**Kick-off memo: hexacopter camera drone**

Our inspection and survey crews need an electric six-rotor drone that carries a stabilised thermal and zoom camera over roofs, power lines and solar fields. They work from a van, usually alone, and want to be flying minutes after parking. We plan 60 a year.

**Flight**
- Take-off mass 12 kg, ready to fly.
- 20 minutes of hover, drawing about 1.7 kW.
- Our field chargers serve 12-cell lithium packs, 43.2 V nominal.
- If one motor or one battery fails, it must still come down under control. One failed satellite receiver must not cost it its position.

**Camera**
- Up to 0.8 kg. The standard one is 111 x 84 x 65 mm, with a 1/4-20 UNC thread below and two M4 threads on top, 36 mm apart. It takes 12 V, 12 W.
- It must look from straight down to 60° above level and 120° to either side, and follow at 120°/s.
- Standing on level ground, the camera and its mounting stay 70 mm clear of the ground.

**Size and transport**
- Spinning rotors stay inside a 2 m circle, the size of our landing mats.
- It breaks down without tools. The largest piece fits the van's locker, 750 x 550 x 700 mm inside; the rest goes in a 900 mm bag.
- Rebuilding it in the field must not be able to leave a rotor turning the wrong way.

**Use**
- Outdoors, in dust and light rain.
- Hard vertical landings of 10 g without damage.
- 1 g sideways or fore and aft in the van.

**Cost**
- Build cost of 9,000 euros without the camera, and no more than 4,000 euros of tooling for the whole project.

Processes and suppliers are open. Please come back with a layout, the load cases behind it and an honest list of what falls short.

# The design

## What the brief loads

The pieces add up to about 13.75 kg, over the target, so I size with 135 N of weight.

- **Hover:** 135 N on six 533 mm discs needs 6.4 m/s of induced flow, or 0.87 kW. At half overall efficiency that is 1.7 kW, 39 A at 43.2 V.
- **Landing at 10 g:** 1,350 N, or 337 N a leg.
- **Motor out:** the opposite rotor idles and four carry 34 N each.

## Layout choices

| Question | Chosen | Alternative, and why it loses |
|---|---|---|
| Propellers | 533 mm on a 600 mm radius, 67 mm between discs | 622 mm on 689 mm fills the 2 m circle and saves 14% of power, but needs longer arms and larger motors; 20 minutes is reachable without |
| Transport | Arms pull off | Folded down, an arm with its blade in line reaches 635 mm below its hinge; the arms are only 546 mm above the floor. With the blades turned across, neighbours would collide |
| Hub | Two 1.52 mm skins, 48 mm apart | One plate of equal bending stiffness would be 28 mm thick |
| Batteries | In a bay under the hub, open aft | Under the canopy, the electronics already reach to 102 mm, and the crown's inside lies at 112 mm |

## Arms that come off but stay stiff

At full thrust a rotor lifts 48 N. That puts less than 20 MPa into a 25 mm square carbon tube with 1.5 mm walls, so stiffness decides. Hover turns the rotors at 53 Hz and a climb at 60 Hz.

A second tube with 2 mm walls, bonded inside out to 380 mm, raises the tube's own stiffness from 94 to 145 N/mm. With the hub's give I estimate 64 N/mm at the rotor and a lowest arm mode of 64 Hz. Without the inner tube it would be about 58 Hz, inside the climb band.

Each arm slides into a milled fork, hooks over a 5 mm pin and is clamped by a cam lever 81 mm further out. The pin sees 48 x 380 / 81 = 225 N. A floating connector mates on the way in. A key pin stands in the right cheek for anticlockwise rotors and the left for clockwise ones, so a wrong arm stops 8.5 mm short.

The motors hang below the arms, so thrust presses their plates against the tubes instead of pulling on the screws.

## Legs and bay share the hub's screws

Six forks, six webs and four ribs close the skins into a box. The legs lean out 18°, so a 337 N landing load acts 165 mm outboard of the socket: 56 N m. Spacers above the sockets pass this to both skins. The 15.9 x 1 mm carbon leg sees about 320 MPa at the socket's mouth.

The camera sets the legs' length. Rolled 55°, its mounting reaches 112 mm below the gimbal's axes. The legs hold these 196 mm above the ground, which leaves 84 mm; legs 50 mm shorter would leave only 36 mm.

Four posts, bolted up through the ribs, carry the deck with batteries and gimbal. The printed bay walls brace them.

## What each axis needs

| Axis | Needs | Has |
|---|---|---|
| Rotor | 283 W x 0.77 (motor and controller) / 335 rad/s = 0.65 N m in hover | 0.75 N m rated, 1.4 N m at the 24 A limit |
| Yaw | 2.1 kg at 80 mm, to 120°/s in 0.1 s: 0.28 N m | 0.4 N m rated, 1.1 peak |
| Roll | 1.6 kg at 60 mm: 0.12 N m | the same |
| Pitch | 1.15 kg at 50 mm: 0.06 N m | the same |

Full thrust is 135 x 1.4 / 0.65 = 290 N, 2.1 times the weight.

The gimbal axes are three equal direct drives, without gear play. Slots of ±4 mm balance other cameras. Each shaft runs in two 6801 bearings, 23 mm apart. In a 10 g landing the roll load, 156 N about 100 mm ahead of the flange, puts 156 x 131.5 / 23 = 890 N on the front bearing. That is close to what so small a bearing bears at rest.

Twelve silicone balls carry the gimbal's 2.3 kg, 190 g each. Two wire ties catch it if they tear.

## Two packs, two receivers

Two 8.4 Ah packs in parallel hold 2 x 43.2 x 8.4 = 726 Wh. Each is rated for 90 A and has its own plug and 80 A fuse, so one alone carries the 39 A of hover.

The two GNSS pucks with compasses stand on masts at the canopy's edge, away from the heavy currents. The rods are stainless 316: not magnetic, and stiff at 5 mm. Braced to the forks, they should ring at about 88 Hz, just over the rotors' top speed of 83 Hz.

Phase wires run inside the arms to one keyed three-pole plug near the tip, and a spare turn lets it come out through a hatch. With three single plugs, two could be swapped after a motor change and reverse the rotor. Battery leads rise through grommets to the power board. One thin harness runs through the gimbal's slip ring, hollow shafts and arm channels to the camera.

The key pins do not tell lamp colours apart: with fixed colours, two arms of one hand could swap lamps and show the pilot a false heading. So all six arms carry the same two-colour lamp, and the polarity at the hub's arm socket sets its colour: red ahead, white aft. The lamp leads ahead cross their two wires at that socket. The power board's six outlets take the same plug, so all keep one polarity, and swapped plugs do no harm. The two arms abeam have no lamp lead in the hub and stay dark.

## Making 60 a year

The tooling limit rules out moulds for the canopy and bay. The canopy needs one forming tool; the bay is printed. Aluminium plates serve the cost: carbon sheet would save roughly 0.5 kg, but costs more to buy and cut.

| Pieces | Material | Process and what it asks |
|---|---|---|
| Hub plates, deck, motor plates | 6061-T6 | laser; flat outlines |
| Forks, webs, ribs, sockets, gimbal arms | 6061-T6 | milling; open pockets, cutter radii |
| Drive housings, end bells | 6061-T6 | turning; bearing seats in line |
| Drive shafts | 7075-T6 | turning, then a milled lug |
| Canopy | ASA | vacuum forming; 3° draft |
| Bay, antenna pod, camera shoe | PA12 | nylon powder printing; openings to empty them |
| Battery stop | 5052-H32 | laser and bend |
| Arms, legs, skids | carbon tube | bought cut and drilled |
| Skid sleeves | foam | cut from tube and turned |

Motors, speed controllers, packs, flight controller, radios, bearings and connectors are bought.

## Building and servicing

The lower plate takes the bay, forks, speed controllers, webs and ribs. The upper plate arrives with its electronics and closes the hub. Sockets, posts, deck, gimbal, legs, canopy and masts follow, then arms and batteries. Propellers go on last, after a test without them.

Packs slide out aft once the stop is lifted. A motor comes off with two screws in its plate; a spare comes on its own plate, with its plug soldered on in the same order of phases. To open the canopy, each mast comes off with one screw from below, then two rim screws.

## Check against the brief

The damper stops and other changes called for below are not yet in the model that follows, and hold up its release.

| Target | Verdict |
|---|---|
| 12 kg | Missed: about 13.75 kg, to be weighed; carbon sheet would still leave about 13.25 kg. May it stay at 13.75 kg? |
| 20 min, 1.7 kW | To be tested; 20 min uses 567 of 726 Wh |
| 43.2 V packs | Met: two 12-cell packs of 43.2 V nominal |
| Battery out | To be tested; one pack's 90 A covers the 39 A of hover |
| Motor out | Thrust suffices for a short descent: 34 of 48 N a rotor, at 0.98 N m against 0.75 rated; control and the motors' heating to be tested, with heading given up |
| Receiver out | Two, on separate leads; the change-over when one fails is to be tested |
| Camera: threads, 12 V, 0.8 kg | Threads and supply met, with a converter in the shoe; at 0.8 kg, sideways balance takes about the whole 4 mm of the slots: to be tested |
| Viewing angles | Met in level hover: pitch ±90° in use, yaw ±150°. With the nose up by over 5°, the 95° stops bar straight down, and must move; to the side, the fixed legs stand in the picture, and looking up, the propellers |
| 120°/s | Drives rated 180°/s; to be tested |
| 70 mm clearance | Met: 132 mm with the camera level and 196 - 112 = 84 mm when it is rolled 55°, or 78 mm with another camera at the ends of its slots |
| 2 m circle | Met: 1,733 mm |
| Locker, bag, no tools | Met: body 683 x 490 x 673 mm, arm with blade in line 735 mm. One person's set-up time, with six levers and two packs, is to be measured |
| Rotor direction | Met: for the arms by the key pins, and after a motor change by the keyed three-pole plug. A propeller of the wrong hand still fits, so the two hands need different screw spacings |
| Dust and light rain | To be tested; motor windings are only lacquered |
| 10 g landing | Missed: a damping ball rated for 500 g then carries 1.9 kg; rubber-faced stops that limit how far the damper plates part must take over before 500 g, here and in the van. Their gap has to be worked out, and their blow on the roll bearing tested. The roll bearing and legs are to be tested in any case; the bearing, with no room left for a blow, must become a larger one |
| 1 g in the van | Missed: sideways, without those stops, the outer damping balls carry about twice their 500 g; the plates should yield only near 10 g, which is to be tested |
| Cost | Not costed: the parts have to be priced against 9,000 euros and all tooling against 4,000; served by the formed canopy, printed bay and aluminium plates |

**Weak spots still open**
- Bursts of full thrust reach 78 Hz and pass through the arms' modes. These begin, by estimate, only 7% over a climb: measure the first drone's arms in both, and limit the climb to a lower rotor speed if they ring in it.
- The skids and the antenna tail resonate below hover speed, so every run-up crosses them. Their swing has to be measured, and the parts braced if it strains them.
- The masts have only 5% over the rotors' top speed; tap the first one, and fit thicker rods if it rings lower.

design.py (build123d, millimetres) builds the pieces and their assembly, and ends with product, the parts list, where each made piece names the folder of its shop programs. Its other words: bodies: what moves as one, the first standing still; joins: how the copies of a body hold; joints: a tree, each at 0 in the pose drawn; stops: copies that meet at the end of a range; cables: drawn only; order: each copy with the way it comes from, and how far; show: about six seconds of the product at work; yearly: how many are made in a year; spec: the ratings, loads, sizes and flows of such a product; drives: what moves each axis; tools: tool points with their payload; balances: it walks, flies, swims or balances; tolerances: datums, sizes and fits that matter, by piece. Part 1 of 4:

FILE: design.py
"""Hexacopter camera drone: six hanging rotors, a formed canopy, fixed skids and a three-axis camera gimbal."""

import math

from build123d import *


# +x is aft. Heights count from the arms' centre plane.
UP, DOWN, AFT, AHEAD, RIGHT, LEFT = (0, 0, 1), (0, 0, -1), (1, 0, 0), (-1, 0, 0), (0, 1, 0), (0, -1, 0)
SIDES = (1, -1)
ON_BASE = (Align.CENTER, Align.CENTER, Align.MIN)
PITCH = {2: 0.4, 2.5: 0.45, 3: 0.5, 4: 0.7, 5: 0.8, 6: 1.0}  # ISO metric coarse
CLEAR = {2: 2.4, 2.5: 2.9, 3: 3.4, 4: 4.5, 5: 5.3, 6: 6.6}
CLINCH = {3: (4.2, 6.3, 1.5), 4: (5.4, 7.9, 2)}  # self-clinching nuts: hole, diameter, height
HUB_SHEET, SHEET, THICK_SHEET = 1.52, 1.9, 3.04
PRESS = 0.02  # a dowel's hole is reamed so much under its size
INSERT_D, INSERT_L = 4, 4  # heat-set inserts M3


def polar(radius, angle):
    return radius * math.cos(math.radians(angle)), radius * math.sin(math.radians(angle))


def corners(x, y):
    return [(a * x, b * y) for a in SIDES for b in SIDES]


def pair(x, y):
    return [(x, s * y) for s in SIDES]


# Arms
ARM_ANGLES = [30 + 60 * k for k in range(6)]
ROTOR_R = 600
# Doubled carbon tube on a closed hub, 64 N/mm at the rotor: the arms' modes begin at 64 Hz, a fifth over the 53 Hz of hover, and over the 60 Hz of a climb
ARM, ARM_WALL = 25, 1.5
ARM_ROOT, ARM_TIP = 148, 646
ARM_BORE = ARM - 2 * ARM_WALL
DOUBLER, DOUBLER_WALL, DOUBLER_END = ARM_BORE - 0.2, 2, 380  # a second tube, bonded inside the root
ROOT_BORE = DOUBLER - 2 * DOUBLER_WALL
# An arm slides into its fork, hooks over a pin, meets its socket and is clamped by a lever
ARM_PIN_R, ARM_PIN_Z, ARM_LEVER_R, ARM_PIN, HOOK_W = 139, 5, 220, (5, 35), 5.1
ROOF_PIN_R, ROOF_PIN = 178, (4, 35)  # with the lever out, the arm tips by half a degree at most
ROOF_PIN_Z = ARM / 2 + 0.3 + ROOF_PIN[0] / 2
# The key pin stands in the right cheek for an anticlockwise rotor, in the left for a clockwise one; an arm of the other hand stops 8.5 short
HANDS, KEY_PIN, KEY_PIN_Z, KEY_PIN_Y = {"CCW": 1, "CW": -1}, (3, 16), 11, 5.5
LEVER_SHANK, LEVER_HEAD, LEVER_DROP = 40, (12, 10), 22
LEVER_NUT, LEVER_NUT_SINK = (8, 15, 5), 1.5
GIB_R, GIB_D = 199, 6
PLUG_W, PLUG_NOSE, PLUG_CHIN, PLUG_GRIP, PLUG_FLOOR = ROOT_BORE - 0.2, 16, -0.5, 22, -3
PLUG_STRAP, PLUG_BOSS_R, PLUG_BOSS_FLOOR, PLUG_RELIEF = 1.5, 6, -4.2, 5.2
ARM_PLUG, ARM_PLUG_COLLAR, ARM_PLUG_NOSE, ARM_SOCKET = (14, PLUG_W, 5.8), (2, 20, 8), (8, 16, 5), (20, 20, 9.5)
ARM_PLUG_Z, SOCKET_MOUTH = -ROOT_BORE / 2 + ARM_PLUG[2] / 2, ARM_ROOT - ARM_PLUG_COLLAR[0]
# The socket's flange floats on two shoulder screws, 0.6 to every side and 0.4 along the arm
FLOAT, FLOAT_FLANGE, FLOAT_SCREWS, FLOAT_Z, FLOAT_THREAD = 0.6, 3.6, (16.5, -16.5), -4, 6
SHOULDER, SHOULDER_HEAD, SHOULDER_THREAD = (4, 4), (7, 3), 5
FORK_IN, FORK_FOOT, FORK_OUT, FORK_TOP = 135, 186, 232, 15
FORK_W, FORK_SLOT, FORK_NOSE_R = 33, ARM + 0.2, 6
FORK_WAIST, FORK_WINDOW, FORK_BOSS_R, FORK_BLEND, FORK_THREAD = 30.4, (143, 174), 4.8, 6.5, 7.6
FORK_SCREWS = pair(ARM_PIN_R, 17.2) + pair(ROOF_PIN_R, 17.2)

# Hub: two skins, closed to a box by the forks and six webs
LOWER_TOP, UPPER_BOTTOM = -19, 29
LOWER_BOTTOM, UPPER_TOP = LOWER_TOP - HUB_SHEET, UPPER_BOTTOM + HUB_SHEET
HUB_GAP = UPPER_BOTTOM - LOWER_TOP
LOWER_R, UPPER_CORNERS = 194, [(184, -29), (184, 29)]
LIP_X, LIP_HALF, LIP_R = -208, 52, 10  # the lower plate juts out under the nose
END_WINDOW_X, END_WINDOW, HUB_HOLE_D = 136, (68, 48), 70
VENTS = {40: corners(48, 138), 28: pair(108, 118)}  # by diameter, where the skins carry least
HARNESS_HOLES, ESC_LEAD_R, GROMMET_D = pair(82, 92), 102, 22
GNSS_HOLES, GNSS_HOLE_D = pair(-108, 118), 14
BUTTON_AT, BUTTON_D = (152, -44), 7
TRUSS_T, TRUSS_BAR, TRUSS_CHORD, TRUSS_CORNER, WEB_END, WEB_POST, WEB_THREAD, RIB_POST = 7, 1.6, 2, 2.5, 66, 6, 7.4, 8
LAP_H, LAP_HALF = 9, 9.5  # web and rib lie on the hub spacer, under the leg's screws
LAP_Z = UPPER_BOTTOM - LAP_H
SPACER_W, SPACER_POST, SPACER_TOE, SPACER_WINDOW = 9, 8, 4, (12, 27)
ESC_IN, ESC_OUT, ESC_W, ESC_H, ESC_SCREWS = 42, 108, 38, 20, pair(75, 14)
FIN_H = 4

# Canopy
CANOPY_R, CANOPY_RIM, CANOPY_WALL, CANOPY_DRAFT = 193, -13, 1.15, 3
CROWN_R, CROWN_APEX, CROWN_FLAT, SHOULDER_R = 280, 116, 113.5, 40
NOTCH_W, NOTCH_TOP, RIM_SCREW_Z = FORK_W + 2, 20, 3
SEAL_IN, SEAL_T = 187, 8  # a cushion and drip lip under the rim: the hub stays open to the air below
BLOCK_IN, BLOCK_W, BLOCK_TOP, BLOCK_SCREWS = 175, 24, 10, pair(180.5, 7)
BEACON_X, BEACON_SCREWS, BEACON_HOLE = -8, (14, 28), 6
GASKET_T, GASKET_SQUEEZE = 1, 0.2
BEACON_LOOP_R, BEACON_LOOP_Z = 62, 94  # 0.4 m of spare lead lets the canopy be lifted off and unplugged
BEACON_Z = CROWN_FLAT + GASKET_T - GASKET_SQUEEZE

# Arm tips, measured from the rotor's axis
MOTOR_SCREWS = corners(14, 16)
PLATE_IN, PLATE_D, PLATE_SCREWS = -65, 58, (-50, 39)
LEAD_X, LEAD_HOLE = -22, 11
HATCH_X, HATCH = -30, (28, 12)  # over the motor plate; the phase plug comes out through it
TIP_WINDOW_X, TIP_WINDOW = 9, (38, 14)
INSERT_IN, INSERT_OUT, INSERT_W, INSERT_T, INSERT_EAR = -57, ARM_TIP - ROTOR_R, ARM_BORE - 0.4, 4.76, 3
PHASE_PLUG, PHASE_X, PHASE_Z, PHASE_PITCH = (24, 5.2, 13), -82, 2, 4  # keyed, with its three poles one above the other: on edge it passes the hatch
LOOP_X, LOOP_L, LOOP_LANE = -150, 30, 2.9  # a turn in each phase wire gives 115 mm to spare
MOTOR_Z = -ARM / 2 - THICK_SHEET
MOTOR_D, MOTOR_H, MOTOR_BEARINGS = 67, 28, (-9, -21)
ADAPTER_D, ADAPTER_H, ADAPTER_BORE_DEPTH, PILOT_D, PROP_PCD = 29, 20, 13, 8, 18
ADAPTER_HOLLOWS, ADAPTER_HOLLOW_D, ADAPTER_HOLLOW_DEPTH = [polar(9.5, 45 + 90 * k) for k in range(4)], 5, 16
PROP_TABS = (44, 6, 2)
PROP_D, PROP_PITCH, PROP_HUB_H, WASHER_D, WASHER_T = 533.4, 168, 7, 27, 3  # 21 x 6.6 inch
BLADE = [(11, 14, 5), (24, 19, 5), (45, 33, 4.5), (75, 47, 4.5), (105, 50, 4.2), (150, 45, 3.6), (200, 35, 2.8), (242, 23, 1.9), (261, 14, 1.3), (PROP_D / 2, 6, 0.8)]  # radius, chord, thickness
BLADE_ANGLES = (90, 3, 89, 13, 133, 69)
LIT_ARMS = (0, 2, 3, 5)  # all arms have the same two-colour lamp; the hub lights it red ahead and white aft, and leaves it dark abeam
CAP_T, CAP_FLOOR, LAMP_BOARD_D, LAMP_BOARD_T, LAMP_WIRE_X = 4, 1, 19.6, 1, 3
LENS_D, LENS_H, LENS_ROOM = 20, 8, 3

# Landing gear
SKID_Y, SKID_Z, SKID_L, SKID_D, SKID_WALL = 323.6, -528, 482, 12.7, 1.2  # so low that the camera, rolled by 55 degrees, stays 84 off the ground
LEG_X, LEG_LEAN, LEG_D, LEG_WALL = 80, 18, 15.875, 1
LEG_SPAN = (LOWER_BOTTOM - SKID_Z) / math.cos(math.radians(LEG_LEAN))
LEG_TOP_Y = SKID_Y - LEG_SPAN * math.sin(math.radians(LEG_LEAN))
LEG_BORE, LEG_INSET, LEG_BOLT = 16, 13, 24  # inset and bolt count from each end of the span
LEG_BOLT_HOLE, SOCKET_THREAD, HEEL_HOLE = 4.2, 10.1, 9
LEG_L = LEG_SPAN - 2 * LEG_INSET
SOCKET_W, SOCKET_L, SOCKET_BACK, SOCKET_HEEL, SOCKET_SCREWS = 22, 36, -37, 14, (-9, -31)
LEG_SCREWS = [(a * LEG_X, b * (LEG_TOP_Y + y)) for a, b in corners(1, 1) for y in SOCKET_SCREWS]
TEE_D, TEE_BELOW, TEE_ABOVE, TEE_HOLE = 19, 9, 33, 12.8
SLEEVE_D, SLEEVE_L, SLEEVE_BORE, SLEEVE_STEP = 36, 76, 12.2, 207
SLEEVE_EDGE, SLEEVE_GROOVES, SLEEVE_GROOVE_W, SLEEVE_GROOVE_D = 2.5, (-18, 0, 18), 4, 33
HUB_HEIGHT = SLEEVE_D / 2 - SKID_Z

# Battery bay
DECK_TOP = -108
DECK_T, DECK_WASHER = THICK_SHEET, (4.3, 9, 0.8)
DECK_BOTTOM, BAY_H = DECK_TOP - DECK_T, LOWER_BOTTOM - DECK_TOP
DECK_FRONT, DECK_STEP, DECK_TAIL, DECK_HALF, DECK_EAR = -97, 100, 213, 92, 102
# The posts are bolted through the hub's ribs to both plates, and the lower body braces them: the bay's modes begin at 80 Hz, and it bears a landing of 13 g
DECK_POSTS, DECK_POST_D = corners(58, 86.5), 9.525  # 3/8 inch bar
DECK_WINDOWS, DECK_WINDOW = pair(-28, 40) + pair(22, 40), (42, 54)
PACK_L, PACK_W, PACK_H, PACK_FRONT, PACK_Y = 160, 76, 76, -92, 39.3
PACK_CORNER, PACK_EDGE, STRAP = 10, 3, (26, 16, 34, 1.2)  # the pull loop: reach, width, height, thickness
MAT_T, MAT_W, MAT_RAMP, MAT_TOE, MAT_YS = 3, 8, 14, 1, (-63, -16, 16, 63)
PACK_REAR, PACK_BOTTOM = PACK_FRONT + PACK_L, DECK_TOP + MAT_T
LINER, LINER_FITTED = (30, 10, 3), 2  # foam pads take up the packs' sizes with 9 N each: a pack slides at about 35 N
LINER_X, LINER_IN, LINER_RAMP, LINER_GUARD = PACK_FRONT + PACK_L / 2, 17, 14, 1.6
BAY_HALF, BAY_ROOF, BAY_WALL, BAY_REAR = PACK_Y + PACK_W / 2 + LINER_FITTED, PACK_BOTTOM + PACK_H + LINER_FITTED, 2, 66
DIVIDER_T, ROOF_WINDOW_Y, ROOF_WINDOW, BAY_VENTS, BAY_VENT = 1.6, 31, (134, 46), (-58, -44, -30, 30, 44, 58), (46, 6)
WALL_SCREWS, BODY_BOSS, BODY_HOLE = [p for x in (-86, -25, 25) for p in pair(x, BAY_HALF + BAY_WALL / 2)], (7, 8), 5.6
BODY_SCREWS, FLOOR_SCREWS = WALL_SCREWS + [(PACK_FRONT - BAY_WALL / 2, 0)], WALL_SCREWS + [(x, 0) for x in (-88, -3, 61)]  # from the hub and from the deck
COMB_X, FRONT_LEADS = DECK_FRONT - 3, {"radio power": (-12, 2.4), "gimbal signal": (-6, 2), "gimbal power": (0, 3), "radio signal": (8, 2), "control antenna": (15, 2)}  # y and diameter
STOP_W, STOP_H, STOP_L, STOP_SCREWS, STOP_X = 150, 26, 26, pair(88, 53), PACK_REAR + LINER_FITTED
STOP_FOOT, STOP_TAB, STOP_TAB_DROP = (30, 63), 8, 7  # the tabs hold the packs in until both screws are ten turns out
FERRULE_HOLE, FERRULE_D, FERRULE_H = 7.9, 10, 5
POWER_SOCKET, POWER_SOCKET_SCREWS, PLUG_AXIS = (24, 14, 28), (-7, 7), 16
XT90, XT90_NOSE, XT90_PITCH = (16, 10.4, 21), (8, 8.4, 18.4), 10.9  # XT90 plug
RADIO_X, RADIO, RADIO_SCREWS = 132, (80, 84, 26), corners(32, 32)
ANTENNA_X, ANTENNA_L, ANTENNA_SPLAY = 199, 186, 32
POD_L, POD_H, POD_FLAT, POD_HALF, POD_WALL, POD_SEAT, POD_SCREWS = 24, 20, 11, 33, 3, 22, corners(8.4, 10)
SMA_D, SMA_PITCH = 6.35, 0.706  # SMA socket, 1/4-36

# GNSS masts
# A stiff rod under a light disc, with its foot braced to the nearest fork, rings above the rotors' top speed
MASTS, MAST_D, MAST_BORE = pair(-133, 154), 5, 5.1
MAST_FLAT, MAST_FLAT_L, MAST_SCREW, MAST_SCREW_IN = 2, 8, 4, 4  # set screws on two flats in line keep the compass's heading
FOOT_D, FOOT_H, FOOT_SOCKET, FOOT_THREAD, EAR_R = 16, 36, 20, 8, 11
FOOT_HOLE, FOOT_PIN, FOOT_PIN_X, FOOT_PIN_DEPTH = 4.2, (2, 10), 5.5, 4.2
BRACED_ARMS, BRACE_T, BRACE_W, BRACE_TAIL_W, BRACE_BLEND = (2, 3), 12, 17, 12, 8
BRACE_PIN_HOLE, BRACE_HEAD_HOLE = 2.3, 6.2  # the foot's pin and the head of a web screw locate the brace
BRACE_BOTTOM = LOWER_BOTTOM - BRACE_T
DISC_D, DISC_T, DISC_Z, DISC_BOSS_R, DISC_BOSS_H, DISC_SOCKET = 76, 1, 98, 6, 11, 8
MAST_FROM = LOWER_TOP + FOOT_H - FOOT_SOCKET
MAST_L = DISC_Z - DISC_BOSS_H + DISC_SOCKET - MAST_FROM
PUCK_D, PUCK_H = 60, 15
PUCK_SCREWS = [(-21, 0), (16, 0)]  # unequal, so that it fits one way only

BOARD, BOARD_T, BOARD_SCREWS, BOARD_LIFT = (164, 104), 2, corners(38, 27), 6
BOARD_TOP = UPPER_TOP + BOARD_LIFT + BOARD_T
ESC_PLUGS = [(x * s, 45.5 * s) for s in SIDES for x in (30, 0, -30)]
XT60_PITCH, XT60_PIN, XT60_H, XT30_PITCH, XT30_PIN = 7.2, 4.5, 24, 5, 1.8
TERMINALS, TERMINAL_H = {"plus": (66, -15), "minus": (66, 15)}, 14
TERMINAL_PINS, TERMINAL_PIN = [(2.54 * (i - 1.5), 2.54 * (j - 1.5)) for i in range(4) for j in range(4)], 1.6  # M5 terminal, 16 pins of 10 A
OUTLETS = {name: (-77, 10.5 * (2.5 - k)) for k, name in enumerate(("lamp 1", "lamp 3", "beacon", "radio", "lamp 4", "lamp 6"))}
FLIGHT_PLUGS, GIMBAL_PLUG = {"A": (-57, 18), "B": (-57, -18)}, (-68, -42)
XH_H, FLIGHT_PLUG_H, XT30_H = 10, 11, 18
POST_D, TRAY_POST_H, TRAY, PAD = 6.35, 26, (100, 64), (62, 40, 4)
TRAY_TOP = BOARD_TOP + TRAY_POST_H + SHEET
FLIGHT, FLIGHT_Z = (94, 44, 14), TRAY_TOP + PAD[2]
RECEIVER_X, RECEIVER = -97, (24, 40, 12)
FUSES, FUSE, FUSE_SCREWS, FUSE_STUD = pair(37, 80), (22, 52, 20), pair(0, 20), 15
FUSE_HOLES = [(x + dx, y + dy) for x, y in FUSES for dx, dy in FUSE_SCREWS]

# Gimbal mount
# 2.3 kg hang on twelve balls of 500 g: 200 g each at rest, and under 500 g at 2.2 g or in a bank of 20 degrees
DAMPER_R, DAMPER_ANGLE, DAMPER_SPREAD, INNER_DAMPER_R = 78, 37, 11, 57
DAMPER_POSTS = corners(*polar(DAMPER_R, DAMPER_ANGLE))
DAMPERS = [p for s in SIDES for p in corners(*polar(DAMPER_R, DAMPER_ANGLE + s * DAMPER_SPREAD))] + corners(*polar(INNER_DAMPER_R, DAMPER_ANGLE))
DAMPER_POST_H, DAMPER_H, DAMPER_D, DAMPER_NECK = 34, 22, 20, 8
HANGER_TOP = DECK_BOTTOM - DAMPER_POST_H
CARRIER_TOP = HANGER_TOP - SHEET - DAMPER_H
DAMPER_PLATE_D, HANGER_HOLE_D = 132, 94
CONTROLLER_AT, CONTROLLER, CONTROLLER_SCREWS = (4, -48), (40, 26, 18), (-14, 14)
SLIP_RING_D, SLIP_RING_L, YAW_LEAD, YAW_LEAD_HOLE = 12.5, 27, (19, 0), 8
SLIP_RING_FLANGE, SLIP_RING_SCREWS = 2, [polar(9, a) for a in (60, 180, 300)]
SLIP_ROTOR_D, SLIP_SLEEVE_L = 5, 5  # a soft sleeve turns the rotor, and lets it lie 0.4 off the shaft's axis

# Gimbal drive, along its axis from the flange's face
DRIVE_D, DRIVE_SCREWS = 62, [polar(28, 45 + 90 * k) for k in range(4)]
FLANGE_D, FLANGE_T, FLANGE_PILOT, FLANGE_SCREWS = 28, 5, 9, corners(7.5, 7.5)
SHAFT_D, SHAFT_BORE, SHAFT_END = 12, 7, 38
BEARING_D, BEARING_W, BEARING_LAND = 21, 5, 19  # 6801
BEARING_SEAT, JOURNAL = BEARING_D + 0.03, SHAFT_D + 0.006  # the middles of F7, for retaining compound, and of k6
FRONT_BEARING, REAR_BEARING = 6, 29
STATOR_D, STATOR_FROM, STATOR_TO, ROTOR_D = 50, 14, 25, 32
HOUSING_BORE, SPIGOT_D, SPIGOT_L = STATOR_D + 0.04, STATOR_D + 0.01, 1.5  # with JS7 and js6 they leave 0.01 to 0.05 of play
HOUSING_END, BELL_END, RING_END, COVER_RIM, COVER_END, MOUNT_END = 28, 34, 44, 45.5, 47, 58
HOUSING_THREAD, MOUNT_THREAD, HOUSING_FACE = 9, 7.5, 10
# Roll and pitch end where a lug of the flange meets the rubber on one of two hardened pins: a link at full speed strikes with 70 N, and the pins bear 400
STOP_ANGLE, STOP_R, STOP_PIN, STOP_PIN_Z, BUFFER_D = 95, 27.5, (3, 14), 2, 6
STOP_LUG_W, STOP_LUG_R, STOP_LUG_Z, STOP_LUG_BLEND = 8, 29.5, 1.9, 3.3
STOP_PINS = [polar(STOP_R, s * (STOP_ANGLE + math.degrees(math.asin((BUFFER_D + STOP_LUG_W) / 2 / STOP_R)))) for s in SIDES]
CUP_D, CUP_WALL, CUP_NOTCH = 65, 1.5, 14
CUP_DRAINS, CUP_DRAIN_D = pair(0, 28), 5  # the yaw drive's cup opens upward, and rain runs out beside the arm; on roll and pitch the link covers them
SHIM_T = 0.3  # chosen at assembly to take up the end play
CLIP_Z, CLIP_GROOVE_D, CLIP_GROOVE_W = BELL_END + SHIM_T, 11.5, 1.1  # DIN 471, 12 x 1
BELL_HOLES, BELL_HOLE_D = [polar(18, 45 + 90 * k) for k in range(4)], 10
DRIVER_Z, DRIVER_D, DRIVER_T, DRIVER_SCREWS = 40, 44, 1.2, pair(0, 18)
RING_BORE, LUG_END, LUG_SCREWS, GROOVE_W, GROOVE_DEPTH, GROOVE_END = 49, 58, pair(37.5, 7), 6, 5.5, 55
MOUNT_D, MOUNT_SCREWS = 80, [polar(36.5, 45 + 90 * k) for k in range(4)]
MOUNT_BORE, MOUNT_WALL, MOUNT_BLEND = 66, 2, 3.3

# Gimbal links
YAW_Z = CARRIER_TOP - SHEET - MOUNT_END
YAW_DROP, ROLL_X, PITCH_X, PITCH_Y = 121, 76, -38, 62
CAMERA_Y = -28  # the camera hangs left of the roll axis, and balances the pitch drive
GIMBAL_Z = YAW_Z - YAW_DROP
CRANK_W, CRANK_T, CRANK_KNEE_T, CRANK_NOSE, CRANK_CLEAR = 24, 12, 17.5, -32, 32.5
CHANNEL_W, CHANNEL_DEPTH, CHANNEL_WALL, LID_T = 6, 14, 3, 1.21  # the lid is bonded on, and closes the section against twist
EXIT_R, EXIT_D = 51, 9  # the harness leaves for the next drive's lug
YAW_CRANK = (ROLL_X + BELL_END, YAW_DROP, 72, 53)  # reach, drop to the next axis, start and fall of the slope
ROLL_CRANK = (CAMERA_Y + PITCH_Y + BELL_END, ROLL_X - PITCH_X, 35, 30)

# Camera and cage, from the middle of the camera on the pitch axis
# With this camera the load is balanced in the middle of all slots; another one is trimmed in them, up and down, sideways, and fore and aft
CAMERA_FRONT, CAMERA_REAR, CAMERA_W, CAMERA_BOTTOM, CAMERA_H = -58, 53, 84, -25, 65
CAMERA_TOP = CAMERA_BOTTOM + CAMERA_H
CAMERA_SEAM_Z, CAMERA_SEAM = -11, 0.8
TRIM = 4  # to each side
LENS_Z = CAMERA_TOP - 27
LENSES = [(18, LENS_Z, 32), (-21, LENS_Z, 26)]  # y, z, diameter
BAR_W, BAR_T, TOP_BAR_T, BOTTOM_BAR_END = 24, 9.5, 8, -50
SHOE_BOTTOM = CAMERA_BOTTOM - 26
CAGE_BOTTOM = SHOE_BOTTOM - 0.3  # the camera hangs from the top bar; the shoe's tab closes the frame, and takes up their heights
SIDE_BAR_Y, BAR_END = PITCH_Y - BAR_T / 2, PITCH_Y + TRIM + 1
BAR_SCREWS, BAR_THREAD, BAR_WINDOW_Z, BAR_WINDOW_D = (-5.5, 6.5), 8.5, 21, 11
CAGE_PIN, CAGE_PIN_DEPTH = (4, 12), 7
TOP_PLATE_END, TOP_PLATE_W, TOP_SLOT_L, TOP_SLOT_FLOOR, TOP_SKIN, CAMERA_SCREWS = 51, 72, 38, 3, 2, pair(22, 18)
TOP_HOLLOWS = [(0, 21), (29, 8), (-29, 8)]  # y and width
SHOE_FRONT, SHOE_REAR, SHOE_W, SHOE_WALL, SHOE_TAB = -37, 45, 68, 2.4, 5
TRIPOD_D, TRIPOD_PITCH, TRIPOD_HEAD, TRIPOD_L, TRIPOD_REACH = 6.35, 1.27, 10.5, 22.225, 4.5  # 1/4-20 UNC tripod screw and its reach into the camera, ISO 1222
TRIPOD_SINK = CAMERA_BOTTOM + TRIPOD_REACH - TRIPOD_L - SHOE_BOTTOM
IMU_X, IMU, IMU_PORT_Z, IMU_PORT_D, IMU_PORT_L = 27, (26, 62, 12), SHOE_BOTTOM + 8, 8, 6
PLUG_Y, PLUG_Z = -44, SHOE_BOTTOM - 6


def at(point, out=UP):
    """A place on a face, with z pointing out of the material."""
    return Location(Plane(origin=point, z_dir=out))


def on_face(points, z, out=UP):
    return [at((x, y, z), out) for x, y in points]


def on_arms(points):
    """Points of one arm, repeated round the hub."""
    return [tuple(Vector(x, y).rotate(Axis.Z, a))[:2] for a in ARM_ANGLES for x, y in points]


def half_section(*points):
    """The half section of a turned piece, from (radius, z) or (radius, z, chamfer)."""
    with BuildSketch() as sketch:
        Polygon(*[p[:2] for p in points], align=None)
        for r, z, *size in points:
            if size:
                chamfer(sketch.vertices().sort_by_distance((r, z))[0], size[0])
    return Plane.XZ * sketch.sketch


def rounded_outline(*points):
    """A flat outline from (x, y) or (x, y, corner radius)."""
    with BuildSketch() as sketch:
        Polygon(*[p[:2] for p in points], align=None)
        for x, y, *radius in points:
            if radius:
                fillet(sketch.vertices().sort_by_distance((x, y))[0], radius[0])
    face = sketch.sketch.face()
    return face if face.normal_at().Z > 0 else -face


def mirrored(*points):
    """An outline's points on the +y side, followed by their mirror images."""
    return [*points, *[(x, -y, *rest) for x, y, *rest in reversed(points)]]


def holes(points, diameter, mode=Mode.SUBTRACT):
    with Locations(*points):
        Circle(diameter / 2, mode=mode)


def drilled(places, diameter, depth=None):
    with Locations(*places):
        Hole(diameter / 2, depth)


def tapped(places, size, depth):
    """Blind threads, drilled three pitches deeper."""
    drilled(places, size, depth)
    drilled(places, size - PITCH[size], depth + 3 * PITCH[size])


def block(x, y, z):
    """A box between limits."""
    with Locations((min(x), min(y), min(z))):
        Box(abs(x[1] - x[0]), abs(y[1] - y[0]), abs(z[1] - z[0]), align=Align.MIN)


# ---------------------------------------------------------------- Hub

# A web runs from fork to fork, through the outer screw of the leg between them; a rib runs from the inner screw to the deck post
WEB_R, WEB_APEX, _ = Vector(LEG_X, LEG_TOP_Y + SOCKET_SCREWS[0]).rotate(Axis.Z, -60)
WEBS = [Rot(0, 0, 60 * k) * Pos(WEB_R, 0, 0) * Rot(0, 0, 180 * (k % 3 == 2)) for k in range(6)]
WEB_SCREWS = [tuple((web * Pos(0, s * WEB_END, 0)).position)[:2] for web in WEBS for s in SIDES]
APEX_SCREWS = [(s * WEB_R, 0) for s in SIDES]  # at nose and tail, where no leg is
RIB_WAYS = [Vector(p) - Vector(q) for p, q in zip(corners(LEG_X, LEG_TOP_Y + SOCKET_SCREWS[1]), DECK_POSTS)]
RIB_L = RIB_WAYS[0].length
RIBS = [Pos(*p) * Rot(0, 0, math.degrees(math.atan2(-w.X, w.Y))) for p, w in zip(DECK_POSTS, RIB_WAYS)]


def shared_hub_holes():
    holes(on_arms(FORK_SCREWS) + LEG_SCREWS + DECK_POSTS, CLEAR[4])
    holes(WEB_SCREWS, CLEAR[3])
    holes([(0, 0)], HUB_HOLE_D)
    with Locations(*[(s * END_WINDOW_X, 0) for s in SIDES]):
        SlotOverall(*END_WINDOW, rotation=90, mode=Mode.SUBTRACT)
    for diameter, points in VENTS.items():
        holes(points, diameter)
    holes(HARNESS_HOLES, GROMMET_D)
    holes(GNSS_HOLES, GNSS_HOLE_D)


def make_lower_plate():
    with BuildPart() as plate:
        with BuildSketch() as outline:
            Circle(LOWER_R)
            for mast in MASTS:
                SlotCenterPoint(Vector(mast) * 0.9, mast, 2 * EAR_R)
            add(rounded_outline(*mirrored((LIP_X, LIP_HALF, LIP_R), (LIP_X + 45, LIP_HALF + 20))))
            fillet([v for v in outline.vertices() if v.X < 0 and abs(math.hypot(v.X, v.Y) - LOWER_R) < 0.01], EAR_R - 2)
            shared_hub_holes()
            holes(on_arms(ESC_SCREWS), CLINCH[3][0])
            holes(corners(*BLOCK_SCREWS[0]) + BODY_SCREWS, CLEAR[3])
            holes(MASTS, FOOT_HOLE)
            holes([(x + FOOT_PIN_X, y) for x, y in MASTS], FOOT_PIN[0] + 0.15)
            holes([BUTTON_AT], BUTTON_D + 0.2)
        extrude(amount=HUB_SHEET)
    return plate.part


def make_upper_plate():
    with BuildPart() as plate:
        with BuildSketch():
            add(rounded_outline(*[(x, y, 10) for x, y in on_arms(UPPER_CORNERS)]))
            shared_hub_holes()
            holes(on_arms([(ESC_LEAD_R, 0)]), GROMMET_D)
            holes(BOARD_SCREWS, CLINCH[3][0])
            holes(FUSE_HOLES + APEX_SCREWS, CLEAR[3])
        extrude(amount=HUB_SHEET)
    return plate.part


FORK_PINS = [(ARM_PIN_R, ARM_PIN_Z, ARM_PIN[0]), (ARM_PIN_R, KEY_PIN_Z, KEY_PIN[0]), (ROOF_PIN_R, ROOF_PIN_Z, ROOF_PIN[0])]
FORK_BOSS_Y = FORK_SCREWS[0][1] + FORK_BOSS_R


def fork_plan():
    with BuildSketch() as plan:
        add(rounded_outline(*mirrored((0, FORK_WAIST / 2), (ROOF_PIN_R, FORK_WAIST / 2), (ROOF_PIN_R, FORK_W / 2), (FORK_OUT, FORK_W / 2))))
        holes(FORK_SCREWS, 2 * FORK_BOSS_R, Mode.ADD)
        offset(amount=FORK_BLEND)
        offset(amount=-FORK_BLEND)  # blends the bosses in
        split(bisect_by=Plane.YZ.offset(FORK_IN))
    return plan.sketch


def make_root_fork():
    """A channel along the arm's axis, x. It is as high as the hub between the plates, and lower outside the canopy."""
    floor, (inner, outer) = -FORK_SLOT / 2, FORK_WINDOW
    with BuildPart() as fork:
        extrude(Pos(0, 0, LOWER_TOP) * fork_plan(), HUB_GAP)
        side = rounded_outline((0, LOWER_TOP), (FORK_FOOT, LOWER_TOP), (FORK_FOOT, floor), (FORK_OUT, floor, FORK_NOSE_R), (FORK_OUT, FORK_TOP, FORK_NOSE_R), (FORK_FOOT, FORK_TOP), (FORK_FOOT, UPPER_BOTTOM), (0, UPPER_BOTTOM))
        extrude(Plane.XZ * side, FORK_W, both=True, mode=Mode.INTERSECT)
        with Locations((0, 0, floor)):
            Box(3 * FORK_OUT, FORK_SLOT, HUB_GAP, align=ON_BASE, mode=Mode.SUBTRACT)
        with BuildSketch(Plane.XY.offset(LOWER_TOP)):
            with Locations(((inner + outer) / 2, 0)):
                RectangleRounded(outer - inner, FORK_SLOT, FORK_BLEND)
        extrude(amount=floor - LOWER_TOP, mode=Mode.SUBTRACT)
        for x, z, diameter in FORK_PINS:
            drilled([at((x, FORK_BOSS_Y, z), RIGHT)], diameter - PRESS)
        drilled([at((ARM_LEVER_R, FORK_W / 2, 0), RIGHT)], CLEAR[5])
        drilled([at((GIB_R, FORK_W / 2, 0), RIGHT)], GIB_D, FORK_W / 2)
        with BuildSketch(Plane.XZ.offset(FORK_W / 2)):
            SlotCenterPoint((ARM_LEVER_R, floor), (ARM_LEVER_R, 0), LEVER_NUT[0] + 0.2)  # keeps the lever's nut from turning
        extrude(amount=-LEVER_NUT_SINK, mode=Mode.SUBTRACT)
        tapped(on_face(FORK_SCREWS, UPPER_BOTTOM) + on_face(FORK_SCREWS, LOWER_TOP, DOWN), 4, FORK_THREAD)
        tapped([at((FORK_IN, y, FLOAT_Z), AHEAD) for y in FLOAT_SCREWS], 3, FLOAT_THREAD)
    return fork.part


def spacer(diameter, bore, length):
    with BuildPart() as tube:
        revolve(half_section((bore / 2, 0), (diameter / 2, 0, 0.3), (diameter / 2, length, 0.3), (bore / 2, length)), Axis.Z)
    return tube.part


def post(diameter, length, size):
    """A round post with a thread in each end."""
    with BuildPart() as bar:
        revolve(half_section((0, 0), (diameter / 2, 0, 0.3), (diameter / 2, length, 0.3), (0, length)), Axis.Z)
        tapped([at((0, 0, length)), at((0, 0, 0), DOWN)], size, 2.5 * size)
    return bar.part


def make_hub_spacer():
    """Stands on the lower plate over a leg socket, and passes the leg's moment to both plates."""
    outer, inner = SOCKET_SCREWS
    height, back, front = LAP_Z - LOWER_TOP, inner - SPACER_POST / 2, outer + SPACER_POST / 2
    with BuildPart() as web:
        with BuildSketch(Plane.YZ):
            add(rounded_outline((back, 0), (SPACER_TOE, 0), (SPACER_TOE, 2), (front, height / 2, 20), (front, height), (back, height)))
            with Locations(((inner + outer) / 2, height / 2)):
                SlotOverall(*SPACER_WINDOW[::-1], rotation=90, mode=Mode.SUBTRACT)
        extrude(amount=SPACER_W / 2, both=True)
        drilled(on_face([(0, y) for y in SOCKET_SCREWS], height), CLEAR[4])
    return web.part


def truss_window(foot, lap):
    """Over a diagonal that rises from a post's foot to the lap."""
    lift, top = TRUSS_BAR * math.hypot(lap - foot, LAP_Z - LOWER_TOP) / abs(lap - foot), UPPER_BOTTOM - TRUSS_CHORD
    return rounded_outline(*[(*p, TRUSS_CORNER) for p in ((foot, LOWER_TOP + lift), (lap, LAP_Z + lift), (lap, top), (foot, top))])


def make_hub_web():
    """Two posts and two diagonals in the plane x = 0; they keep the plates from shearing when an arm bends."""
    foot, end = WEB_END - WEB_POST / 2, WEB_END + WEB_POST / 2
    right, left = (WEB_APEX + s * LAP_HALF for s in SIDES)
    ends = pair(0, WEB_END)
    with BuildPart() as web:
        with BuildSketch(Plane.YZ):
            add(rounded_outline((-end, LOWER_TOP), (-foot, LOWER_TOP), (left, LAP_Z, 6), (right, LAP_Z, 6), (foot, LOWER_TOP), (end, LOWER_TOP), (end, UPPER_BOTTOM), (-end, UPPER_BOTTOM)))
            add([truss_window(-foot, left), truss_window(foot, right)], mode=Mode.SUBTRACT)
        extrude(amount=TRUSS_T / 2, both=True)
        tapped(on_face(ends, UPPER_BOTTOM) + on_face(ends, LOWER_TOP, DOWN), 3, WEB_THREAD)
        drilled([at((0, WEB_APEX, UPPER_BOTTOM))], CLEAR[4])
        drilled([at((0, 0, UPPER_BOTTOM))], 3)
    return web.part


def make_hub_rib():
    """Its post stands over a deck post, and its diagonal hangs the bay from the leg's inner screw."""
    foot, lap = RIB_POST / 2, RIB_L - LAP_HALF
    with BuildPart() as rib:
        with BuildSketch(Plane.YZ):
            add(rounded_outline((-foot, LOWER_TOP), (foot, LOWER_TOP), (lap, LAP_Z, 6), (RIB_L + foot, LAP_Z), (RIB_L + foot, UPPER_BOTTOM), (-foot, UPPER_BOTTOM)))
            add(truss_window(foot, lap), mode=Mode.SUBTRACT)
        extrude(amount=TRUSS_T / 2, both=True)
        drilled(on_face([(0, 0), (0, RIB_L)], UPPER_BOTTOM), CLEAR[4])
    return rib.part


def canopy_form(inset=0, below=0):
    """The canopy's half section as a solid face, inset from the outside."""
    rim, lean = CANOPY_RIM - below, math.tan(math.radians(CANOPY_DRAFT))
    with BuildSketch() as form:
        with Locations((0, CROWN_APEX - CROWN_R)):
            Circle(CROWN_R - inset)
        Polygon((0, rim), (CANOPY_R - inset + lean * below, rim), (CANOPY_R - inset - lean * (CROWN_FLAT - inset - CANOPY_RIM), CROWN_FLAT - inset), (0, CROWN_FLAT - inset), align=None, mode=Mode.INTERSECT)
        fillet(form.vertices().sort_by(Axis.X)[-2], SHOULDER_R - inset)
    return Plane.XZ * form.sketch


def make_canopy():
    with BuildPart() as canopy:
        revolve(canopy_form(), Axis.Z)
        revolve(canopy_form(CANOPY_WALL, below=1), Axis.Z, mode=Mode.SUBTRACT)
        with BuildSketch(Plane.XY.offset(NOTCH_TOP)):
            with PolarLocations(CANOPY_R, len(ARM_ANGLES), ARM_ANGLES[0]):
                Rectangle(NOTCH_W, NOTCH_W)
        extrude(amount=CANOPY_RIM - NOTCH_TOP - 1, mode=Mode.SUBTRACT)
        drilled([at((s * CANOPY_R, 0, RIM_SCREW_Z), (s, 0, 0)) for s in SIDES], CLEAR[3], 6)
        drilled(on_face([(x, 0) for x in BEACON_SCREWS], CROWN_FLAT), CLEAR[3], 4)
        drilled([at((BEACON_X, 0, CROWN_FLAT))], BEACON_HOLE, 4)
    return canopy.part


RIM_SCREW_R = CANOPY_R - (RIM_SCREW_Z - CANOPY_RIM) * math.tan(math.radians(CANOPY_DRAFT))


def make_canopy_block():
    with BuildPart() as piece:
        block((BLOCK_IN, CANOPY_R), (-BLOCK_W / 2, BLOCK_W / 2), (RIM_SCREW_Z - 8, BLOCK_TOP))
        revolve(canopy_form(CANOPY_WALL + 0.05), Axis.Z, mode=Mode.INTERSECT)
        block((BLOCK_IN, SEAL_IN - 1), (-BLOCK_W / 2, BLOCK_W / 2), (LOWER_TOP, BLOCK_TOP))
        drilled([at((RIM_SCREW_R - CANOPY_WALL, 0, RIM_SCREW_Z), AFT)], 4, 8)
        drilled(on_face(BLOCK_SCREWS, LOWER_TOP, DOWN), 2.3, 10)
    return piece.part


def make_canopy_seal():
    with BuildPart() as seal:
        with BuildSketch():
            Circle(LOWER_R)
            Circle(SEAL_IN, mode=Mode.SUBTRACT)
        extrude(amount=SEAL_T)
    return seal.part


def beacon_flat(thickness, screw_hole):
    with BuildPart() as plate:
        with BuildSketch():
            SlotCenterPoint(((BEACON_X + BEACON_SCREWS[1]) / 2, 0), (BEACON_SCREWS[1], 0), 16)
            holes([(BEACON_X, 0)], 26, Mode.ADD)
            holes([(BEACON_X, 0)], BEACON_HOLE)
            holes([(x, 0) for x in BEACON_SCREWS], screw_hole)
        extrude(amount=thickness)
    return plate.part


def make_beacon_plate():
    return beacon_flat(THICK_SHEET, CLEAR[3])


def make_beacon_gasket():
    """It closes round the screws, and keeps rain off the flight controller."""
    return beacon_flat(GASKET_T, 2.8)


# ---------------------------------------------------------------- Arms and rotors

def arm_tube(size, wall, end):
    with BuildPart() as tube:
        with BuildSketch(Plane.YZ.offset(ARM_ROOT)):
            Rectangle(size, size)
            Rectangle(size - 2 * wall, size - 2 * wall, mode=Mode.SUBTRACT)
        extrude(amount=end - ARM_ROOT)
        drilled([at((ARM_LEVER_R, size / 2, 0), RIGHT)], CLEAR[5])
    return tube.part


def make_arm():
    with BuildPart() as arm:
        add(arm_tube(ARM, ARM_WALL, ARM_TIP))
        with BuildSketch(Plane.XZ):
            with Locations((ARM_TIP, -ARM_BORE / 2)):
                Rectangle(2 * INSERT_EAR, INSERT_T + 0.2, align=(Align.CENTER, Align.MIN))  # for the tip insert's ears
        extrude(amount=ARM, both=True, mode=Mode.SUBTRACT)
        drilled([at((ROTOR_R + x, 0, -ARM / 2), DOWN) for x in PLATE_SCREWS], CLEAR[3], 2 * ARM_WALL)
        with BuildSketch(Plane.XY.offset(-ARM / 2)):
            with Locations((ROTOR_R + HATCH_X, 0)):
                SlotOverall(*HATCH)
        extrude(amount=ARM_WALL, mode=Mode.SUBTRACT)
    return arm.part


def make_arm_doubler():
    return arm_tube(DOUBLER, DOUBLER_WALL, DOUBLER_END)


PLUG_PIN, PLUG_LEVER = ARM_PIN_R - ARM_ROOT, ARM_LEVER_R - ARM_ROOT
KEY_NOTCH = PLUG_PIN + KEY_PIN[0] / 2 + 0.5


def root_plug_outline():
    """Seen along y, from the tube's end: a nose that stops on it, a grip, and a boss for the lever. The leads pass below."""
    top, boss = PLUG_W / 2, PLUG_LEVER - PLUG_BOSS_R
    strap = top - PLUG_STRAP
    return rounded_outline((-PLUG_NOSE, PLUG_CHIN, 0.5), (-3, PLUG_CHIN, 6), (3, PLUG_FLOOR, 2), (PLUG_GRIP, PLUG_FLOOR, 1), (PLUG_GRIP, strap, PLUG_BOSS_R), (boss, strap, PLUG_BOSS_R), (boss, PLUG_BOSS_FLOOR, 1),
                           (PLUG_LEVER + PLUG_BOSS_R, PLUG_BOSS_FLOOR, 2), (PLUG_LEVER + PLUG_BOSS_R, top, 2), (0, top), (0, ARM / 2), (-PLUG_NOSE, ARM / 2, 1))


def hook_outline():
    """The slot for the arm pin, with its lead-in."""
    half = HOOK_W / 2
    with BuildSketch() as hook:
        SlotCenterPoint((-PLUG_NOSE, ARM_PIN_Z), (PLUG_PIN, ARM_PIN_Z), HOOK_W)
        add(Pos(-PLUG_NOSE, ARM_PIN_Z) * rounded_outline(*mirrored((-PLUG_NOSE, half + 1), (0, half + 1), (2, half))))
    return hook.sketch


def make_root_plug_ccw():
    """Bonded in the doubler; it takes the pin's and the lever's forces off the carbon. A notch on the right passes the key pin."""
    with BuildPart() as plug:
        with BuildSketch(Plane.XZ):
            add(root_plug_outline())
            add(hook_outline(), mode=Mode.SUBTRACT)
            holes([(PLUG_RELIEF / 2, PLUG_W / 2)], PLUG_RELIEF)
            holes([(PLUG_LEVER, 0)], CLEAR[5])
        extrude(amount=PLUG_W / 2, both=True)
        with Locations((KEY_NOTCH, KEY_PIN_Y - 0.5, ARM_PIN_Z)):
            Box(PLUG_NOSE, PLUG_W, ARM, align=(Align.MAX, Align.MIN, Align.MIN), mode=Mode.SUBTRACT)
    return plug.part


def make_root_plug_cw():
    return mirror(make_root_plug_ccw(), Plane.XZ)


def make_tip_insert():
    """It slides in on the tube's floor until its ears stop in the notches; the motor plate's screws hold it while the glue sets."""
    with BuildPart() as insert:
        with BuildSketch():
            add(rounded_outline(*mirrored((INSERT_IN, INSERT_W / 2, 4), (INSERT_OUT - INSERT_EAR, INSERT_W / 2), (INSERT_OUT - INSERT_EAR, ARM / 2), (INSERT_OUT, ARM / 2))))
            for x, size in ((HATCH_X, HATCH), (TIP_WINDOW_X, TIP_WINDOW)):
                with Locations((x, 0)):
                    SlotOverall(*size, mode=Mode.SUBTRACT)
            holes([(x, 0) for x in PLATE_SCREWS], 3)
        extrude(amount=INSERT_T)
    return insert.part


def make_motor_plate():
    tip = ARM_TIP - ROTOR_R
    with BuildPart() as plate:
        with BuildSketch() as outline:
            with Locations(((PLATE_IN + tip) / 2, 0)):
                RectangleRounded(tip - PLATE_IN, ARM, 3)
            Circle(PLATE_D / 2)
            fillet([v for v in outline.vertices() if abs(math.hypot(v.X, v.Y) - PLATE_D / 2) < 0.01], 12)
            holes(MOTOR_SCREWS + [(x, 0) for x in PLATE_SCREWS], CLEAR[3])
            holes([(LEAD_X, 0)], LEAD_HOLE)
            with Locations((TIP_WINDOW_X, 0)):
                SlotOverall(*TIP_WINDOW, mode=Mode.SUBTRACT)
        extrude(amount=THICK_SHEET)
    return plate.part

def make_motor_base():
    """The outrunner hangs from z = 0."""
    upper, lower = MOTOR_BEARINGS
    with BuildPart() as base:
        revolve(half_section((7.5, 0), (25, 0), (25, -5.5), (10, -5.5), (10, lower), (7.5, lower), (7.5, lower + 5), (6.5, lower + 5), (6.5, upper), (7.5, upper)), Axis.Z)
        drilled(on_face([(17, 0), (0, 17), (0, -17), (LEAD_X, 0)], 0), 10, 5.5)
        drilled(on_face(MOTOR_SCREWS, 0), 3, 5.5)
    return base.part


def make_motor_stator():
    with BuildPart() as stator:
        revolve(half_section((10, -11), (10, -19), (19, -19), (19, -11)), Axis.Z)
        with BuildSketch(Plane.XY.offset(-6.5)):
            with PolarLocations(24, 24):
                RectangleRounded(12, 4.4, 1.5)
        extrude(amount=-14.5)
        revolve(half_section((25.5, -2.5, 1), (31.5, -2.5, 1.5), (31.5, -8.5, 1), (25.5, -8.5)), Axis.Z)
    return stator.part


def make_motor_bell():
    rim, (upper, lower) = MOTOR_D / 2, MOTOR_BEARINGS
    with BuildPart() as bell:
        revolve(half_section((32, -9.5), (rim, -9.5), (rim, -23), (15, -MOTOR_H), (PILOT_D / 2, -MOTOR_H), (PILOT_D / 2, -MOTOR_H - 2), (0, -MOTOR_H - 2), (0, upper + 7), (4.2, upper + 7), (4.2, upper + 5),
                             (3, upper + 5), (3, lower), (4.2, lower), (4.2, -22), (14, -22), (16, -25), (30, -22), (32, -21)), Axis.Z)
        with BuildSketch(Plane.XY.offset(-10)):
            with PolarLocations(31.3, 28):
                Rectangle(1.8, 5.4)  # magnets
        extrude(amount=-10)
        with BuildSketch(Plane.XY.offset(-21.5)):
            with PolarLocations(23, 6):
                SlotOverall(17, 11, rotation=90)
        extrude(amount=-8, mode=Mode.SUBTRACT)
        drilled(on_face(pair(0, PROP_PCD / 2), -MOTOR_H, DOWN), 3, 6)
    return bell.part


def ring(bore, diameter, width):
    with BuildPart() as piece:
        Cylinder(diameter / 2, width, align=ON_BASE)
        Hole(bore / 2)
    return piece.part


PROP_SCREWS = [(s * PROP_PCD / 2, 0) for s in SIDES]
ADAPTER_SCREWS = pair(0, PROP_PCD / 2)


def make_propeller_adapter():
    """z = 0 seats on the motor's bell."""
    rim, pilot = ADAPTER_D / 2, PILOT_D / 2
    with BuildPart() as adapter:
        revolve(half_section((0, -3), (pilot + 0.05, -3), (pilot + 0.05, 0, 0.3), (rim, 0, 0.5), (rim, -11), (rim - 1, -12), (rim - 1, -ADAPTER_H, 0.5), (pilot - 0.03, -ADAPTER_H), (pilot - 0.03, -ADAPTER_H - 3, 0.4), (0, -ADAPTER_H - 3)), Axis.Z)
        drilled(on_face(ADAPTER_SCREWS, -ADAPTER_H, DOWN), CLEAR[3])
        drilled(on_face(ADAPTER_SCREWS, -ADAPTER_H, DOWN), 6, ADAPTER_BORE_DEPTH)
        tapped(on_face(PROP_SCREWS, -ADAPTER_H, DOWN), 3, 7.5)
        drilled(on_face(ADAPTER_HOLLOWS, -ADAPTER_H, DOWN), ADAPTER_HOLLOW_D, ADAPTER_HOLLOW_DEPTH)
        drilled([at((0, 0, 0))], PILOT_D - 1, ADAPTER_HOLLOW_DEPTH)
    return adapter.part


def make_propeller_washer():
    with BuildPart() as washer:
        revolve(half_section((0, 0), (WASHER_D / 2, 0, 0.3), (WASHER_D / 2, -WASHER_T, 1), (0, -WASHER_T)), Axis.Z)
        drilled(on_face(PROP_SCREWS, 0), CLEAR[3])
    return washer.part


def make_propeller(hand):
    """Two blades of constant pitch; hand 1 lifts when it turns anticlockwise, seen from above."""
    sections = []
    for radius, chord, thickness in BLADE:
        angle = min(math.degrees(math.atan(PROP_PITCH / (2 * math.pi * radius))), 21, 0.45 * (radius - BLADE[0][0]) + 2)
        nose, tail = 0.42 * chord, -0.58 * chord
        with BuildSketch() as section:
            with BuildLine():
                Spline((tail, 0), (tail / 2, 0.42 * thickness), (0.1 * chord, 0.6 * thickness), (0.35 * chord, 0.33 * thickness), (nose, 0))
                Spline((nose, 0), (0.35 * chord, -0.25 * thickness), (0.1 * chord, -0.4 * thickness), (tail / 2, -0.25 * thickness), (tail, 0))
            make_face()
        ahead = Vector(0, hand * math.cos(math.radians(angle)), math.sin(math.radians(angle)))
        sections.append(Plane((radius, 0, -PROP_HUB_H / 2), x_dir=ahead, z_dir=(hand, 0, 0)) * section.sketch.face())
    with BuildPart() as blade:
        loft(sections)
    with BuildPart() as propeller:
        with Locations((0, 0, -PROP_HUB_H)):
            Cylinder(ADAPTER_D / 2, PROP_HUB_H, align=ON_BASE)
        with PolarLocations(0, 2):
            add(blade.part)
        with BuildSketch():
            SlotOverall(*PROP_TABS[:2], rotation=90)  # two finger tabs across the hub
        extrude(amount=-PROP_TABS[2])
        drilled([at((0, 0, 0))], PILOT_D)
        drilled(on_face(PROP_SCREWS, 0), 3.2)
    return propeller.part


def make_lamp_cap():
    """z points out of the arm's end, x up."""
    half = ARM_BORE / 2 - 0.3
    with BuildPart() as cap:
        with BuildSketch():
            RectangleRounded(ARM, ARM, 1)
        extrude(amount=CAP_T)
        extrude(rounded_outline(*mirrored((-4.2, half, 1), (half, half, 1))), -10)
        chamfer(cap.faces().sort_by(Axis.Z)[0].edges(), 0.6)
        drilled([at((0, 0, CAP_T))], LENS_D + 0.3, CAP_T - CAP_FLOOR)
        drilled([at((LAMP_WIRE_X, 0, CAP_T))], 9)
    return cap.part


def make_lamp_board():
    with BuildPart() as board:
        Cylinder(LAMP_BOARD_D / 2, LAMP_BOARD_T, align=ON_BASE)
    return board.part


def make_lens():
    rim = LENS_D / 2
    with BuildPart() as lens:
        revolve(Plane.XZ * rounded_outline((rim - 1.2, 0), (rim, 0), (rim, LENS_H, 4.5), (0, LENS_H), (0, LENS_ROOM), (rim - 1.2, LENS_ROOM)), Axis.Z)
    return lens.part


# ---------------------------------------------------------------- Landing gear

LEG_WAY = Vector(0, math.sin(math.radians(LEG_LEAN)), -math.cos(math.radians(LEG_LEAN)))


def socket_outline():
    """Seen along x: outward, up."""
    along, across = Vector(LEG_WAY.Y, LEG_WAY.Z), Vector(-LEG_WAY.Z, LEG_WAY.Y) * (SOCKET_W / 2)
    outer, inner = along * SOCKET_L + across, along * SOCKET_L - across
    return rounded_outline((SOCKET_BACK, 0), (SOCKET_BACK, -SOCKET_HEEL, 3), (inner.X - 12, -SOCKET_HEEL, 8), (inner.X, inner.Y, 1), (outer.X, outer.Y, 1), (SOCKET_W / 2 / -LEG_WAY.Z, 0))


def make_leg_socket():
    with BuildPart() as socket:
        extrude(Plane.YZ * socket_outline(), SOCKET_W / 2, both=True)
        drilled([at(LEG_WAY * SOCKET_L, LEG_WAY)], LEG_BORE, SOCKET_L - LEG_INSET)
        drilled([at(LEG_WAY * LEG_BOLT + Vector(SOCKET_W / 2, 0, 0), AFT)], CLEAR[4])
        drilled([at((SOCKET_W / 2, sum(SOCKET_SCREWS) / 2, -SOCKET_HEEL / 2), AFT)], HEEL_HOLE)
        tapped(on_face([(0, y) for y in SOCKET_SCREWS], 0), 4, SOCKET_THREAD)
    return socket.part


def make_leg():
    """Stands on z = 0; the lower bolt runs along y, the upper along x."""
    with BuildPart() as leg:
        Cylinder(LEG_D / 2, LEG_L, align=ON_BASE)
        Hole(LEG_D / 2 - LEG_WALL)
        drilled([at((0, LEG_D / 2, LEG_BOLT - LEG_INSET), RIGHT), at((LEG_D / 2, 0, LEG_L - LEG_BOLT + LEG_INSET), AFT)], LEG_BOLT_HOLE)
    return leg.part


def make_t_joint(cross_holes=True):
    with BuildPart() as joint:
        revolve(half_section((0, -TEE_BELOW), (TEE_D / 2, -TEE_BELOW, 2), (TEE_D / 2, TEE_ABOVE, 0.5), (LEG_BORE / 2, TEE_ABOVE, 0.4), (LEG_BORE / 2, LEG_INSET), (0, LEG_INSET)), Axis.Z)
        if cross_holes:
            drilled([at((TEE_D / 2, 0, 0), AFT)], TEE_HOLE)
            drilled([at((0, TEE_D / 2, LEG_BOLT), RIGHT)], LEG_BOLT_HOLE)
    return joint.part


def make_skid():
    with BuildPart() as skid:
        with BuildSketch(Plane.YZ):
            Circle(SKID_D / 2)
            Circle(SKID_D / 2 - SKID_WALL, mode=Mode.SUBTRACT)
        extrude(amount=SKID_L / 2, both=True)
    return skid.part


def make_skid_sleeve():
    """Four ribs of foam, along z."""
    bore, rim, end = SLEEVE_BORE / 2, SLEEVE_D / 2, SLEEVE_L / 2
    with BuildPart() as sleeve:
        revolve(half_section((bore, -end), (rim, -end, SLEEVE_EDGE), (rim, end, SLEEVE_EDGE), (bore, end)), Axis.Z)
        with BuildSketch(Plane.XZ):
            with Locations(*[(rim, z) for z in SLEEVE_GROOVES]):
                Rectangle(SLEEVE_D - SLEEVE_GROOVE_D, SLEEVE_GROOVE_W)
        revolve(axis=Axis.Z, mode=Mode.SUBTRACT)
    return sleeve.part


# ---------------------------------------------------------------- Battery bay

SOCKET_HOLES = [(x + dx, y) for x, y in HARNESS_HOLES for dx in POWER_SOCKET_SCREWS]
RADIO_HOLES = [(RADIO_X + x, y) for x, y in RADIO_SCREWS]
POD_HOLES = [(ANTENNA_X + x, y) for x, y in POD_SCREWS]


def make_deck():
    outline = rounded_outline(*mirrored((DECK_FRONT, DECK_HALF - 12, 6), (DECK_FRONT + 14, DECK_HALF, 6), (BAY_REAR - 8, DECK_HALF, 6), (BAY_REAR + 2, DECK_EAR, 4), (DECK_STEP, DECK_EAR, 6),
                                        (DECK_STEP, 56, 12), (DECK_TAIL, POD_HALF, 6)))
    with BuildPart() as deck:
        with BuildSketch():
            add(outline)
            with Locations(*DECK_WINDOWS):
                RectangleRounded(*DECK_WINDOW, 8, mode=Mode.SUBTRACT)
            with Locations(*pair(STOP_X + SHEET + 0.2, (STOP_W - STOP_TAB) / 2)):
                RectangleRounded(DECK_T + 0.2, STOP_TAB + 2, 0.8, align=(Align.MAX, Align.CENTER), mode=Mode.SUBTRACT)
            SlotCenterPoint((RADIO_X + 10, 0), (RADIO_X, 0), 54, mode=Mode.SUBTRACT)
            holes(DECK_POSTS, CLEAR[4])
            holes(DAMPER_POSTS + SOCKET_HOLES + RADIO_HOLES + POD_HOLES + FLOOR_SCREWS, CLEAR[3])
            holes(STOP_SCREWS, CLINCH[4][0])
        extrude(amount=DECK_T)
    return deck.part


def make_deck_post():
    return post(DECK_POST_D, BAY_H, 4)


def liner_seats():
    """On the bay's side wall and roof, at the middle of each pack."""
    return [Location(Plane((LINER_X, s * y, z), x_dir=AFT, z_dir=out)) for s in SIDES for y, z, out in ((BAY_HALF, PACK_BOTTOM + PACK_H / 2, (0, -s, 0)), (BAY_HALF - LINER_IN, BAY_ROOF, DOWN))]
